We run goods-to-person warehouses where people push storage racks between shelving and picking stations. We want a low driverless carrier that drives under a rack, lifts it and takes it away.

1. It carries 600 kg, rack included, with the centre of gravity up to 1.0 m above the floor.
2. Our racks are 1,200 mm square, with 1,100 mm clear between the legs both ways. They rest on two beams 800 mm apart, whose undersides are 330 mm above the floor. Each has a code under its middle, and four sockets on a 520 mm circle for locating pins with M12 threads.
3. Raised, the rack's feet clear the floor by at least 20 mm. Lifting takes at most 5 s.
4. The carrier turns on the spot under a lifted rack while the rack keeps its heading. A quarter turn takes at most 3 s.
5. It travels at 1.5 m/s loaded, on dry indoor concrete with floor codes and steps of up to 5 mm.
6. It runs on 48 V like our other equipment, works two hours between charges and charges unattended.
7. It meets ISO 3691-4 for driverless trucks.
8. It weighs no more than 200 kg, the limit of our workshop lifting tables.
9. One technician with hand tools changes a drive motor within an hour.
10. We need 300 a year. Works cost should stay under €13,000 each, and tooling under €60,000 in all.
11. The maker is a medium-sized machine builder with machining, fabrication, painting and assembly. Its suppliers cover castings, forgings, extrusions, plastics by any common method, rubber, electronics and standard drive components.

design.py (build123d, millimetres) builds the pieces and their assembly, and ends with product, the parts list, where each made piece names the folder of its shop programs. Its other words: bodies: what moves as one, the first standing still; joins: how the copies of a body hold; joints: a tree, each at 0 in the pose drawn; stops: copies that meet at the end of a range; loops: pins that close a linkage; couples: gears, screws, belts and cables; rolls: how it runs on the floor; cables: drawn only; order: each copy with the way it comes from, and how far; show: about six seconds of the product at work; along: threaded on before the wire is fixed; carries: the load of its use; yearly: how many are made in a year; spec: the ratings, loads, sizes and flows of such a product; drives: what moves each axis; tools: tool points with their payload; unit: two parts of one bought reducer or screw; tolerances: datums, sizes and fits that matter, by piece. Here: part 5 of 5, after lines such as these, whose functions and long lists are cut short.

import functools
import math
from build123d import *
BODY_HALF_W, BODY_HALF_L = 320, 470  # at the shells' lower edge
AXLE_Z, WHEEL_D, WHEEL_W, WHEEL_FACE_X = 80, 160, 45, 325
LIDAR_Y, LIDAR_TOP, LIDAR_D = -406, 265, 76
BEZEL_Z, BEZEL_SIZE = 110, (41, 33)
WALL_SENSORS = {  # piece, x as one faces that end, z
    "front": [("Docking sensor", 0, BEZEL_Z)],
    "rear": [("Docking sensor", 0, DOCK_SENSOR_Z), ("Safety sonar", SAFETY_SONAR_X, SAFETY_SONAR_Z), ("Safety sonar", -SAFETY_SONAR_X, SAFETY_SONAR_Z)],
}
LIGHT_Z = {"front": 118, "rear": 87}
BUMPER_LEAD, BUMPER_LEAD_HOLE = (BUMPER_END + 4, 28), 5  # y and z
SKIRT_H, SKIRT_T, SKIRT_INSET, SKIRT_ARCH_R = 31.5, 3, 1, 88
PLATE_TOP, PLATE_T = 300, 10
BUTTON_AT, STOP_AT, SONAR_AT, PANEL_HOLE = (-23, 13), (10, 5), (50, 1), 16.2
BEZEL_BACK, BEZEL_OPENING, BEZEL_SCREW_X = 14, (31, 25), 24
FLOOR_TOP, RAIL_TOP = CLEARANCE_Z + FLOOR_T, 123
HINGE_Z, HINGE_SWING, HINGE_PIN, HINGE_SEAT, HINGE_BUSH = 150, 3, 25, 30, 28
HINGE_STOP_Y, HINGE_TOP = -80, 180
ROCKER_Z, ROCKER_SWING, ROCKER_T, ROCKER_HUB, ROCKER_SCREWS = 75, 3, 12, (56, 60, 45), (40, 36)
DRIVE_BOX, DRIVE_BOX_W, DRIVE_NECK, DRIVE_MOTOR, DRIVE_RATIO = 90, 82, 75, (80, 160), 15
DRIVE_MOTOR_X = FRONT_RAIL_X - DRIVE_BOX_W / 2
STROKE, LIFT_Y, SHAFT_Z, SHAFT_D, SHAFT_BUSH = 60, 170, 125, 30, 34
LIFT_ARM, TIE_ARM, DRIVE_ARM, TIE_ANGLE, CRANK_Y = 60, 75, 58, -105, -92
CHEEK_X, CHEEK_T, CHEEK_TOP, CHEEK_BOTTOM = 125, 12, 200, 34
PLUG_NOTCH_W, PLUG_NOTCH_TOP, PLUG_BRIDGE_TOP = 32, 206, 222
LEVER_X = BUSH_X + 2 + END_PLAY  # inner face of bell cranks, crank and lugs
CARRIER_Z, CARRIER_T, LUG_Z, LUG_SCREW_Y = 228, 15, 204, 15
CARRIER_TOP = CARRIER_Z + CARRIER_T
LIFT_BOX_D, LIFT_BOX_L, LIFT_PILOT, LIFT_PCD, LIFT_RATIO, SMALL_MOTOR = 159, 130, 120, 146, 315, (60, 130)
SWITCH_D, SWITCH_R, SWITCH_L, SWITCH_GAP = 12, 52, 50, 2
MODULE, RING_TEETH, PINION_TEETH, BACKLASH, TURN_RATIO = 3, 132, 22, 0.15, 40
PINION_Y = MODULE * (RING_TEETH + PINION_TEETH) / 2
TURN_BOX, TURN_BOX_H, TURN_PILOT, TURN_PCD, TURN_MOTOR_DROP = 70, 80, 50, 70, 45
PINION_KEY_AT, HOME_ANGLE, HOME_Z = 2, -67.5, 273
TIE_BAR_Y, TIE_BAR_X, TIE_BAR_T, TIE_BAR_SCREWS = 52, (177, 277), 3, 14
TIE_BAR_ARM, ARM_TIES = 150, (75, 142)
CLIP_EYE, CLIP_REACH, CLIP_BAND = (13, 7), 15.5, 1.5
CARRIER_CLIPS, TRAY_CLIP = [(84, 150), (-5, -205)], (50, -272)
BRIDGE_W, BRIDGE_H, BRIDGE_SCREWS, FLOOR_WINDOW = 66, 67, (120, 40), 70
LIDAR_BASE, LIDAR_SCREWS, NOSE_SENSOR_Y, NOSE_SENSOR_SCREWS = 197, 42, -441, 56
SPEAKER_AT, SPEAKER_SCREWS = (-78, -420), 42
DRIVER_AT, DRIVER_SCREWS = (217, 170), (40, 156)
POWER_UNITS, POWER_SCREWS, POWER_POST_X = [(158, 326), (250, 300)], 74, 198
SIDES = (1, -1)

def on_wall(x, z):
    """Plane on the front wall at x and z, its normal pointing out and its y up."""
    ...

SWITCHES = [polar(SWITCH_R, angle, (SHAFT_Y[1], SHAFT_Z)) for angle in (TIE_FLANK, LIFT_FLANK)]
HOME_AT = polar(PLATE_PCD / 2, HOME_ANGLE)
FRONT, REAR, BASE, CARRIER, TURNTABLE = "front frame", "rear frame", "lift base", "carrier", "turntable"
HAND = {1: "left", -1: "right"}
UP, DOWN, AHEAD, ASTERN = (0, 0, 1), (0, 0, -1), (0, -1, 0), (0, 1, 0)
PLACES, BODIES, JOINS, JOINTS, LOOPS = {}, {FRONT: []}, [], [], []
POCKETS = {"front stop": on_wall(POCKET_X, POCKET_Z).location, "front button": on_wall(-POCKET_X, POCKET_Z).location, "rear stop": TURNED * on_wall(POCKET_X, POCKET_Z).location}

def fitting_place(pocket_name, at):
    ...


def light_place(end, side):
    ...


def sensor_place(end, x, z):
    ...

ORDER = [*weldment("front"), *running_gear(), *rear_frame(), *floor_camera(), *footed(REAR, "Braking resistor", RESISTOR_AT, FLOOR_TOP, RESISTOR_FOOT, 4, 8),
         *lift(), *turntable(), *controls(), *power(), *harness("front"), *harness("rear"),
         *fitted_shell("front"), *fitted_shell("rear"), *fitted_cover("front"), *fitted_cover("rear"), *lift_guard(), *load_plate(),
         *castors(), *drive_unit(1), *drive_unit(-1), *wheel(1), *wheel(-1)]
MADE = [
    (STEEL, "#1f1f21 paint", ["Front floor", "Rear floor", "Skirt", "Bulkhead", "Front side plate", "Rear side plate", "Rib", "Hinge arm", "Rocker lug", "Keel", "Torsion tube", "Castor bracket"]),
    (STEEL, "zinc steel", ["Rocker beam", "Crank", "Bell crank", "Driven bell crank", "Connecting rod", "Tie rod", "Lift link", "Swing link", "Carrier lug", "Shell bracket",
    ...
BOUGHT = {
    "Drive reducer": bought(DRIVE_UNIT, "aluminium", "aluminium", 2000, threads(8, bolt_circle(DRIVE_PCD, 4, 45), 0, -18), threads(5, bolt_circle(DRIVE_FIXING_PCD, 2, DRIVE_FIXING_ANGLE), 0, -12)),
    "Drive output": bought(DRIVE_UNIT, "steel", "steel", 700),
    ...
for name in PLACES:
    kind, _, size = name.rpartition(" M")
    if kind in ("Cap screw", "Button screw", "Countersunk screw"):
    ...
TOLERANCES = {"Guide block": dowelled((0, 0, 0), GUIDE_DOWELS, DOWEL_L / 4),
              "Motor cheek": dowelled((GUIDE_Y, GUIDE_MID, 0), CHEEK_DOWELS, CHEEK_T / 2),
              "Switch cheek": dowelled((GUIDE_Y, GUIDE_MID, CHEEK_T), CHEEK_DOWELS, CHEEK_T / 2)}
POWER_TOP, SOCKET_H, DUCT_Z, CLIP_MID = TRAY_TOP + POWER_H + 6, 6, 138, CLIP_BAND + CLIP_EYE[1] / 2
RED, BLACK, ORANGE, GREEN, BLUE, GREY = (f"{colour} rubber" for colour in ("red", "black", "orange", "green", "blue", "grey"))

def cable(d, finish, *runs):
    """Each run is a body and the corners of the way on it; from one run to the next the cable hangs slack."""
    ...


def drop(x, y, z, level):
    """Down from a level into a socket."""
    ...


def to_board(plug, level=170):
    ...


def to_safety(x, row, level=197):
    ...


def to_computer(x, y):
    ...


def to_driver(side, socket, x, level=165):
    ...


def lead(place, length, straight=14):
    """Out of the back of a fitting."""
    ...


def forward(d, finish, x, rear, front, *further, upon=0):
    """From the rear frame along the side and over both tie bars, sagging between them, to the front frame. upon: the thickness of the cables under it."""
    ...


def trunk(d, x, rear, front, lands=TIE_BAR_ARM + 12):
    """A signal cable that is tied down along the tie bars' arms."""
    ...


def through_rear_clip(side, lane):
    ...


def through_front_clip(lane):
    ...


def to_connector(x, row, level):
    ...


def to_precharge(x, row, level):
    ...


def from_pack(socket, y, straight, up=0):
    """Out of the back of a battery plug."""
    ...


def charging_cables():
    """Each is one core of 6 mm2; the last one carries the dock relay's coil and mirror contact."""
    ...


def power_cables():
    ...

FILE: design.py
def motor_cables():
    cables, socket_z = [], AXLE_Z + DRIVE_MOTOR[0] / 2 + 10
    for side in SIDES:
        loop = lambda *corners: [(side * x, y, z) for x, y, z in corners]  # slack, by which the plugs come down through the floor with the gearmotor
        for d, finish, back, x, slack in ((9, ORANGE, 42, 6.5, loop((252, -140, 176), (252, -264, 170), (192, -264, 166), (192, -222, 166))),
                                          (5, GREEN, 11, -0.5, loop((216.5, -80, 185.5), (216.5, -92, 132), (216.5, -134, 132), (232, -146, 196), (232, -190, 196)))):
            plug = drop(side * DRIVE_MOTOR_X, back - DRIVE_NECK - DRIVE_MOTOR[1], socket_z, slack[-1][2])
            cables.append(forward(d, finish, side * (DRIVER_AT[0] + x), to_driver(side, -2, x, HINGE_TOP + TIE_BAR_T + d / 2)[::-1], [*slack, *plug]))
        second_track = drop(side * (DRIVE_MOTOR_X - 6), 11 - DRIVE_NECK - DRIVE_MOTOR[1], socket_z, 148)
        cables.append(cable(5, GREEN, (FRONT, [*second_track[::-1], *loop((212, -170, 148), (181, -170, 150), (181, -266, 156)), (side * 60, -266, 164), (side * 40, -268, 197), *to_safety(side * 22, 1)])))
    for d, finish, back, x, lane in ((7, ORANGE, 42, 13, -3), (5, GREEN, 11, 3, 3)):
        socket = drop(CHEEK_X - LIFT_BOX_L - SMALL_MOTOR[1] + back, CRANK_Y + 2 * lane, SHAFT_Z + SMALL_MOTOR[0] / 2 + 10, PLUG_NOTCH_TOP - 9)
        (_, y, z), outer = socket[0], -234.5 - lane
        cables.append(forward(d, finish, outer, to_driver(-1, -1, x, z)[::-1], [(outer, y, z), (-190, y, z)], (BASE, [(-150, y, z), *socket])))
        y, z, (clip_x, clip_y) = PINION_Y - TURN_BOX / 2 - SMALL_MOTOR[1] + back, CARRIER_Z - TURN_MOTOR_DROP, CARRIER_CLIPS[0]
        under_carrier = [(clip_x - CLIP_REACH + lane, *at) for at in ((y, z), (clip_y - 26, CARRIER_Z - CLIP_MID), (clip_y + 40, CARRIER_Z - CLIP_MID), (clip_y + 40, z - 70))]
        cables.append(cable(d, finish, (CARRIER, [(SMALL_MOTOR[0] / 2 + 10, y, z), *under_carrier]), (REAR, [*through_rear_clip(1, lane), (192 + lane, 240, 155), (192 + lane, 175, 160), *to_driver(1, -1, x - 12, 160)])))
    return cables

def signal_cables():
    tails = {(name, what): lead(fitting_place(name, at), length, 14) for name in POCKETS for what, at, length in (("button", BUTTON_AT, 28), ("sonar", SONAR_AT, 22), ("stop", STOP_AT, 30))}
    above = lambda points, z: [*points, (*points[-1][:2], z)]
    light = {(end, side): lead(light_place(end, side), 0, straight) for end, straight in (("front", 22), ("rear", 16)) for side in SIDES}
    dock, *sonars = (lead(sensor_place("rear", x, z), BEZEL_BACK + 16, 10) for _, x, z in WALL_SENSORS["rear"])
    bumper = lambda sign: [(sign * x, sign * BUMPER_LEAD[0], BUMPER_LEAD[1]) for x in (BODY_HALF_W - SKIRT_INSET, 294)]
    switch_x, lidar, (clip_x, clip_y) = SWITCH_L + SWITCH_GAP - LEVER_X, LIDAR_BASE + 13, CARRIER_CLIPS[1]
    under_carrier = lambda lane: [(clip_x - CLIP_REACH + lane, *at) for at in ((clip_y + 22, CARRIER_Z - CLIP_MID), (clip_y - 45, CARRIER_Z - CLIP_MID), (clip_y - 45, 100))]
    return [
        # safety circuits
        cable(4, GREY, (FRONT, [*above(tails["front stop", "stop"], 182), (100, -372, 182), (50, -345, 197), *to_safety(28, -1)])),
        trunk(4, -193, [*to_connector(-1, -1, 210)[::-1], (-200, 280, 210)], [(-193, -250, 192), (-60, -270, 197), *to_safety(-10, 1)]),
        cable(3, GREY, (FRONT, [*above([*bumper(-1), (-294, -292, BUMPER_LEAD[1])], 178), (-255, -328, 178), (-90, -330, 197), *to_safety(-28, -1)])),
        forward(3, GREY, 234, [*above([*bumper(1), (294, 172, BUMPER_LEAD[1])], 186), (234, 110, 186)], [(234, -262, 192), (60, -278, 197), *to_safety(27, 1)]),
        cable(5, GREY, (FRONT, [(-3, LIDAR_Y + 37, lidar), *to_safety(-3, -1, lidar)])),
        cable(3, GREY, (FRONT, [*above(tails["front button", "button"], 183), (-90, -365, 183), (-55, -345, 197), *to_safety(-16, -1)])),
        *[trunk(4, lane, to_driver(side, 0, -4, 198)[::-1], [(lane, -244, 192), (side * 40, -264, 197), *to_safety(side * 5, 1)], ARM_TIES[0] + 14) for side, lane in zip(SIDES, (195, -197))],
        trunk(5, -202, [*to_precharge(0, 1, 208)[::-1], (-204, 270, 208)], [(-202, -256, 192), (-60, -276, 197), *to_safety(-16, 1)]),
        *[cable(3, GREY, (REAR, [*to_precharge(8 * way, 1, 203)[::-1], *drop(-x - 16 * way, y, POWER_TOP - SOCKET_H, 203)])) for way, (x, y) in zip(SIDES, POWER_UNITS)],
        # CAN and Ethernet
        trunk(4, 199, to_driver(1, 0, 4, 202)[::-1], [(199, -262, 192), *to_computer(0, 30)], ARM_TIES[0] + 14),
        cable(5, GREY, (REAR, [*to_driver(1, 1, 7, 150)[::-1], (175, 242, 142), (100, 242, DUCT_Z - 7), (-100, 242, DUCT_Z - 7), (-175, 242, 142), *to_driver(-1, 1, 9, 150)])),
        cable(4, GREY, (REAR, [*to_driver(-1, 0, 9, 186)[::-1], (-218, 250, 214), (-218, 345, 214), *from_pack(1, 10, 40)[::-1]])),
        cable(4, GREY, (FRONT, [*to_computer(-5, 30)[::-1], (120, -282, 190), (-100, -282, 184), *to_board("CAN", 176)])),
        cable(4, GREY, (FRONT, [*to_computer(-10, 30)[::-1], (120, -290, 202), *to_safety(12, 1, 202)])),
        cable(5, BLUE, (FRONT, [(3, LIDAR_Y + 37, lidar), (3, -352, lidar), (70, -342, 200), *to_computer(-45, -10)])),
        cable(5, BLUE, (FRONT, [(36, NOSE_SENSOR_Y, lidar), (53, NOSE_SENSOR_Y, lidar), (53, -385, lidar), (80, -362, 197), *to_computer(-45, -30)])),
        cable(5, BLUE, (FRONT, [(10, 0, FLOOR_TOP + BRIDGE_H + 30), (10, 0, 160), (40, -45, 198), (50, -205, 206), (90, -262, 198), *to_computer(-45, 30)])),
        cable(5, BLUE, (CARRIER, [(-10, 0, CARRIER_TOP - 30), (-10, 0, 193), *under_carrier(3)]), (FRONT, [*above(through_front_clip(3), 186), *to_computer(-45, 10)])),
        # switches, buttons, lights and speaker
        *[cable(3, GREY, (BASE, [(switch_x, y, z), (switch_x + 30, y, z), (switch_x + 30, y + 40, min(z, 110))]), (REAR, [*through_rear_clip(-1, lane), (-184, 234, 156), *to_driver(-1, 1, x)]))
          for (y, z), x, lane in zip(SWITCHES, (-4, -13), (-1.5, -4.5))],
        cable(3, GREY, (CARRIER, [(*HOME_AT, HOME_Z - SWITCH_L), (*HOME_AT, 206), (-23, -160, 212), *under_carrier(-3)]), (FRONT, [*above(through_front_clip(-3), 174), (-100, -262, 174), *to_board("home", 174)])),
        cable(3, GREY, (FRONT, [*tails["front stop", "button"], (72, -388, 164), (52, -356, 164), (-90, -356, 164), *to_board("left button", 164)])),
        cable(3, GREY, (FRONT, [*tails["front stop", "sonar"], (70, -384, 152), (54, -352, 156), (-90, -352, 158), *to_board("left sonar", 158)])),
        cable(4, GREY, (FRONT, [*above(light["front", 1], 143), (240, -390, 143), (68, -390, 143), (50, -348, 150), (-80, -348, 155), *to_board("left light", 155)])),
        cable(3, GREY, (FRONT, [*tails["front button", "button"], *to_board("right button", 172)])),
        cable(3, GREY, (FRONT, [*lead(fitting_place("front button", SONAR_AT), 22, 6), *to_board("right sonar", 164)])),
        cable(4, GREY, (FRONT, [*above(light["front", -1], 160), *to_board("right light", 160)])),
        cable(3, GREY, (FRONT, [*lead(on_wall(0, BEZEL_Z).location, BEZEL_BACK + 16, 16), (-70, -422, BEZEL_Z), (-70, -392, 168), *to_board("docking sensor", 168)])),
        cable(3, GREY, (FRONT, [(*SPEAKER_AT, FLOOR_TOP + 32), (*SPEAKER_AT, 90), (-82, -396, 130), (-82, -390, 176), *to_board("speaker", 176)])),
        # the rear shell's eight leads part at one connector
        *[cable(3, GREY, (REAR, [*above([*tail, (riser, *tail[1][1:])], z), (-130, 424, z), (-200, 400, z), *to_connector(x, 1, z)]))
          for tail, riser, z, x in ((dock, -40, 198, 9), (sonars[0], -66, 184, -4), (sonars[1], -60, 188, 2.5))],
        forward(5, GREY, -243, [*to_connector(-4, -1, 222)[::-1], (-243, 260, 222), (-243, 110, 190)], [(-243, -262, 191), (-60, -283, 202), *to_safety(-27, 1, 202)], upon=3),
        cable(3, GREY, (REAR, [*to_connector(9, -1, 224)[::-1], (-232, 250, 224), *to_driver(-1, 0, 15, 186)])),
        *[cable(d, GREY, (REAR, [*above(tails["rear stop", what], 183), *to_connector(x, 1, 183)])) for d, what, x in ((4, "stop", -1), (3, "button", -7), (3, "sonar", -12))],
        *[cable(4, GREY, (REAR, [*light["rear", side], *drop(side * 253, 388, 192, LIGHT_Z["rear"] + 12), *behind, *to_connector(x, 1, 192)]))
          for side, x, behind in ((1, 12, [(130, 432, 192), (-130, 432, 192), (-205, 405, 192)]), (-1, 6, []))],
        *[trunk(4, lane, [*to_connector(x, -1, 218)[::-1], (lane, 285, 218)], [(lane, -255, 185), *to_board(name)]) for lane, x, name in ((-185, 12, "rear left light"), (-189, 6, "rear right light"))],
        *[forward(3, GREY, lane, [*to_connector(x, -1, 210)[::-1], (lane, 260, 210), (lane, 110, 186)], [(lane, -255, 185), *to_board(name)]) for lane, x, name in ((-241.5, -7, "rear button"), (-244.5, -12, "rear sonar"))],
    ]


product = {
    "name": "Latent lifting AGV, 600 kg",
    "yearly": 300,
    "pieces": {**{name: {"folder": name.lower().replace(" ", "_"), "material": material, "finish": finish} for material, finish, names in MADE for name in names}, **BOUGHT},
    "tolerances": TOLERANCES,
    "bodies": BODIES,
    "joins": JOINS,
    "joints": JOINTS,
    "loops": LOOPS,
    "stops": [*[{"joint": "chassis hinge", "at": side * HINGE_SWING, "between": ["Hinge arm-1", "Stop pin-1"]} for side in SIDES],
              *[{"joint": "rocker", "at": side * ROCKER_SWING, "between": ["Rocker beam-1", "Rocker lug-1"]} for side in SIDES]],
    "couples": [*[{"follows": f"{HAND[side]} wheel rotor", "drive": f"{HAND[side]} wheel", "ratio": side * DRIVE_RATIO, "between": [f"Drive rotor-{k}", f"Drive output-{k}"], "unit": True} for k, side in enumerate(SIDES, 1)],
                {"follows": "lift rotor", "drive": "lift crank", "ratio": LIFT_RATIO, "between": ["Lift rotor-1", "Lift output-1"], "unit": True},
                {"follows": "pinion", "drive": "turntable", "ratio": -RING_TEETH / PINION_TEETH, "between": ["Pinion-1", "Slewing gear-1"]},
                {"follows": "turn rotor", "drive": "pinion", "ratio": TURN_RATIO, "between": ["Turn rotor-1", "Turn output-1"], "unit": True}],
    "drives": [*[{"joint": f"{HAND[side]} wheel", "by": [f"Drive motor-{k}", f"Drive rotor-{k}"], "rated": 32, "peak": 80, "speed": 1440, "brake": True} for k, side in enumerate(SIDES, 1)],
               {"joint": "lift crank", "by": ["Lift motor-1", "Lift rotor-1"], "rated": 300, "peak": 400, "speed": 55, "brake": True},
               {"joint": "turntable", "by": ["Turn motor-1", "Turn rotor-1"], "rated": 180, "peak": 300, "speed": 60, "brake": True}],
    "tools": [{"on": "Load plate-1", "at": [0, 0, PLATE_TOP], "payload_kg": 600}],
    "carries": [{"on": ["Load plate-1"], "newtons": 5900}],
    "rolls": {"along": list(AHEAD), "wheels": [["left wheel", "Tread-1"], ["right wheel", "Tread-2"],
                                               *[[body, names[0]] for body, names in BODIES.items() if body.endswith("castor wheel")]]},
    # 48 V, 63 A: pack and its fuse, breaker, two contactors in series, both servo drivers (10 mm2, red; black straight back to the pack).
    # The precharge unit lies across the second contactor, which closes half a second after the first; the inrush is 2.4 A.
    # 48 V, 20 A: the pack's charging port to the fuse block; one 25 A fuse to the 30 A socket behind the hatch, the other through the dock relay to the plus contact (6 mm2, a cable a pole).
    # The dock relay closes only while the wheels stand and the tail's docking sensor finds the dock at contact distance, so the contacts are dead on the hand charger.
    # 48 V, 6 A: breaker's small pole to the converter (red), and back to the pack (black).
    # 24 V, 6 A: converter to computer, safety controller, interface board and the drivers' logic and brakes (the right driver by the CAN cable).
    # Left driver: left wheel (20 A, 50 peak) and turntable (11 A, 33 peak). Right driver: right wheel and lift, with the lift's two switches.
    # Each motor has an orange cable (three phases and brake; 2.5 mm2 for the wheels, 1 mm2 for the others) and a green one (encoder) to its driver.
    # Safety controller, in: two stop buttons, two safety edges, the outputs of the lidar and of both safety sonars, both wheel encoders, three mirror contacts, brake release and reset.
    # Out: contactor coils, precharge relay, dock relay, both drivers' stop and torque-off, and the lidar's field, chosen by speed.
    # The field for 1.5 m/s reaches 2.3 m ahead of the scanner, which covers the rack's overhang and a stop on the spring brakes alone.
    # Astern it allows 0.3 m/s (a stop in 65) while both sonars find 500 clear; for the last 500 to the dock they are muted, and it allows 0.05 m/s (a stop in 3.5, within the edge).
    # A stop ramps the wheels down at 1.3 m/s2 (40 N m each when loaded); then torque and contactors drop and the brakes close, until reset.
    # The front right button is the reset, and the front left one switches the pack on and off, each by its second contact.
    # The brake release feeds the wheel channel's release input on each driver, with 24 V from the converter or from the socket beside it, and keeps the drives off.
    # The release inputs of the lift's and the turntable's channels are not wired: those brakes stay closed.
    # Computer: lidar, nose sensor and both cameras by Ethernet with supply (blue); drivers, pack, the tail's docking sensor, safety controller and interface board by CAN.
    # Interface board: three buttons, three ultrasonic sensors, the nose's docking sensor (for stations that it meets head on) and home switch in; four lights and the speaker out.
    # Grey and blue cables carry their own return. Small plugs, and the ties that bundle the runs over the trays, are left out
    "cables": [*power_cables(), *charging_cables(), *motor_cables(), *signal_cables()],
    "order": ORDER,  # screws in the running gear, the lift and the turntable are set with threadlocker
    "show": [{"move": {"roll": 500}, "seconds": 1.5}, {"move": {"lift crank": 180, "chassis hinge": 0}, "seconds": 1.5}, {"move": {"turntable": 180}, "seconds": 2}, {"move": {"roll": 0}, "seconds": 1.5}, {"move": {"lift crank": 0, "chassis hinge": 0}, "seconds": 1.5}],
    "spec": {"size": [650, 950, 300], "grams": 150000, "volts": 48, "ip": 20,
             "work": [{"drive": "lift crank", "by": "motor", "out": "lift", "travel": STROKE, "newtons": 5900, "rated": 300000}]},
}
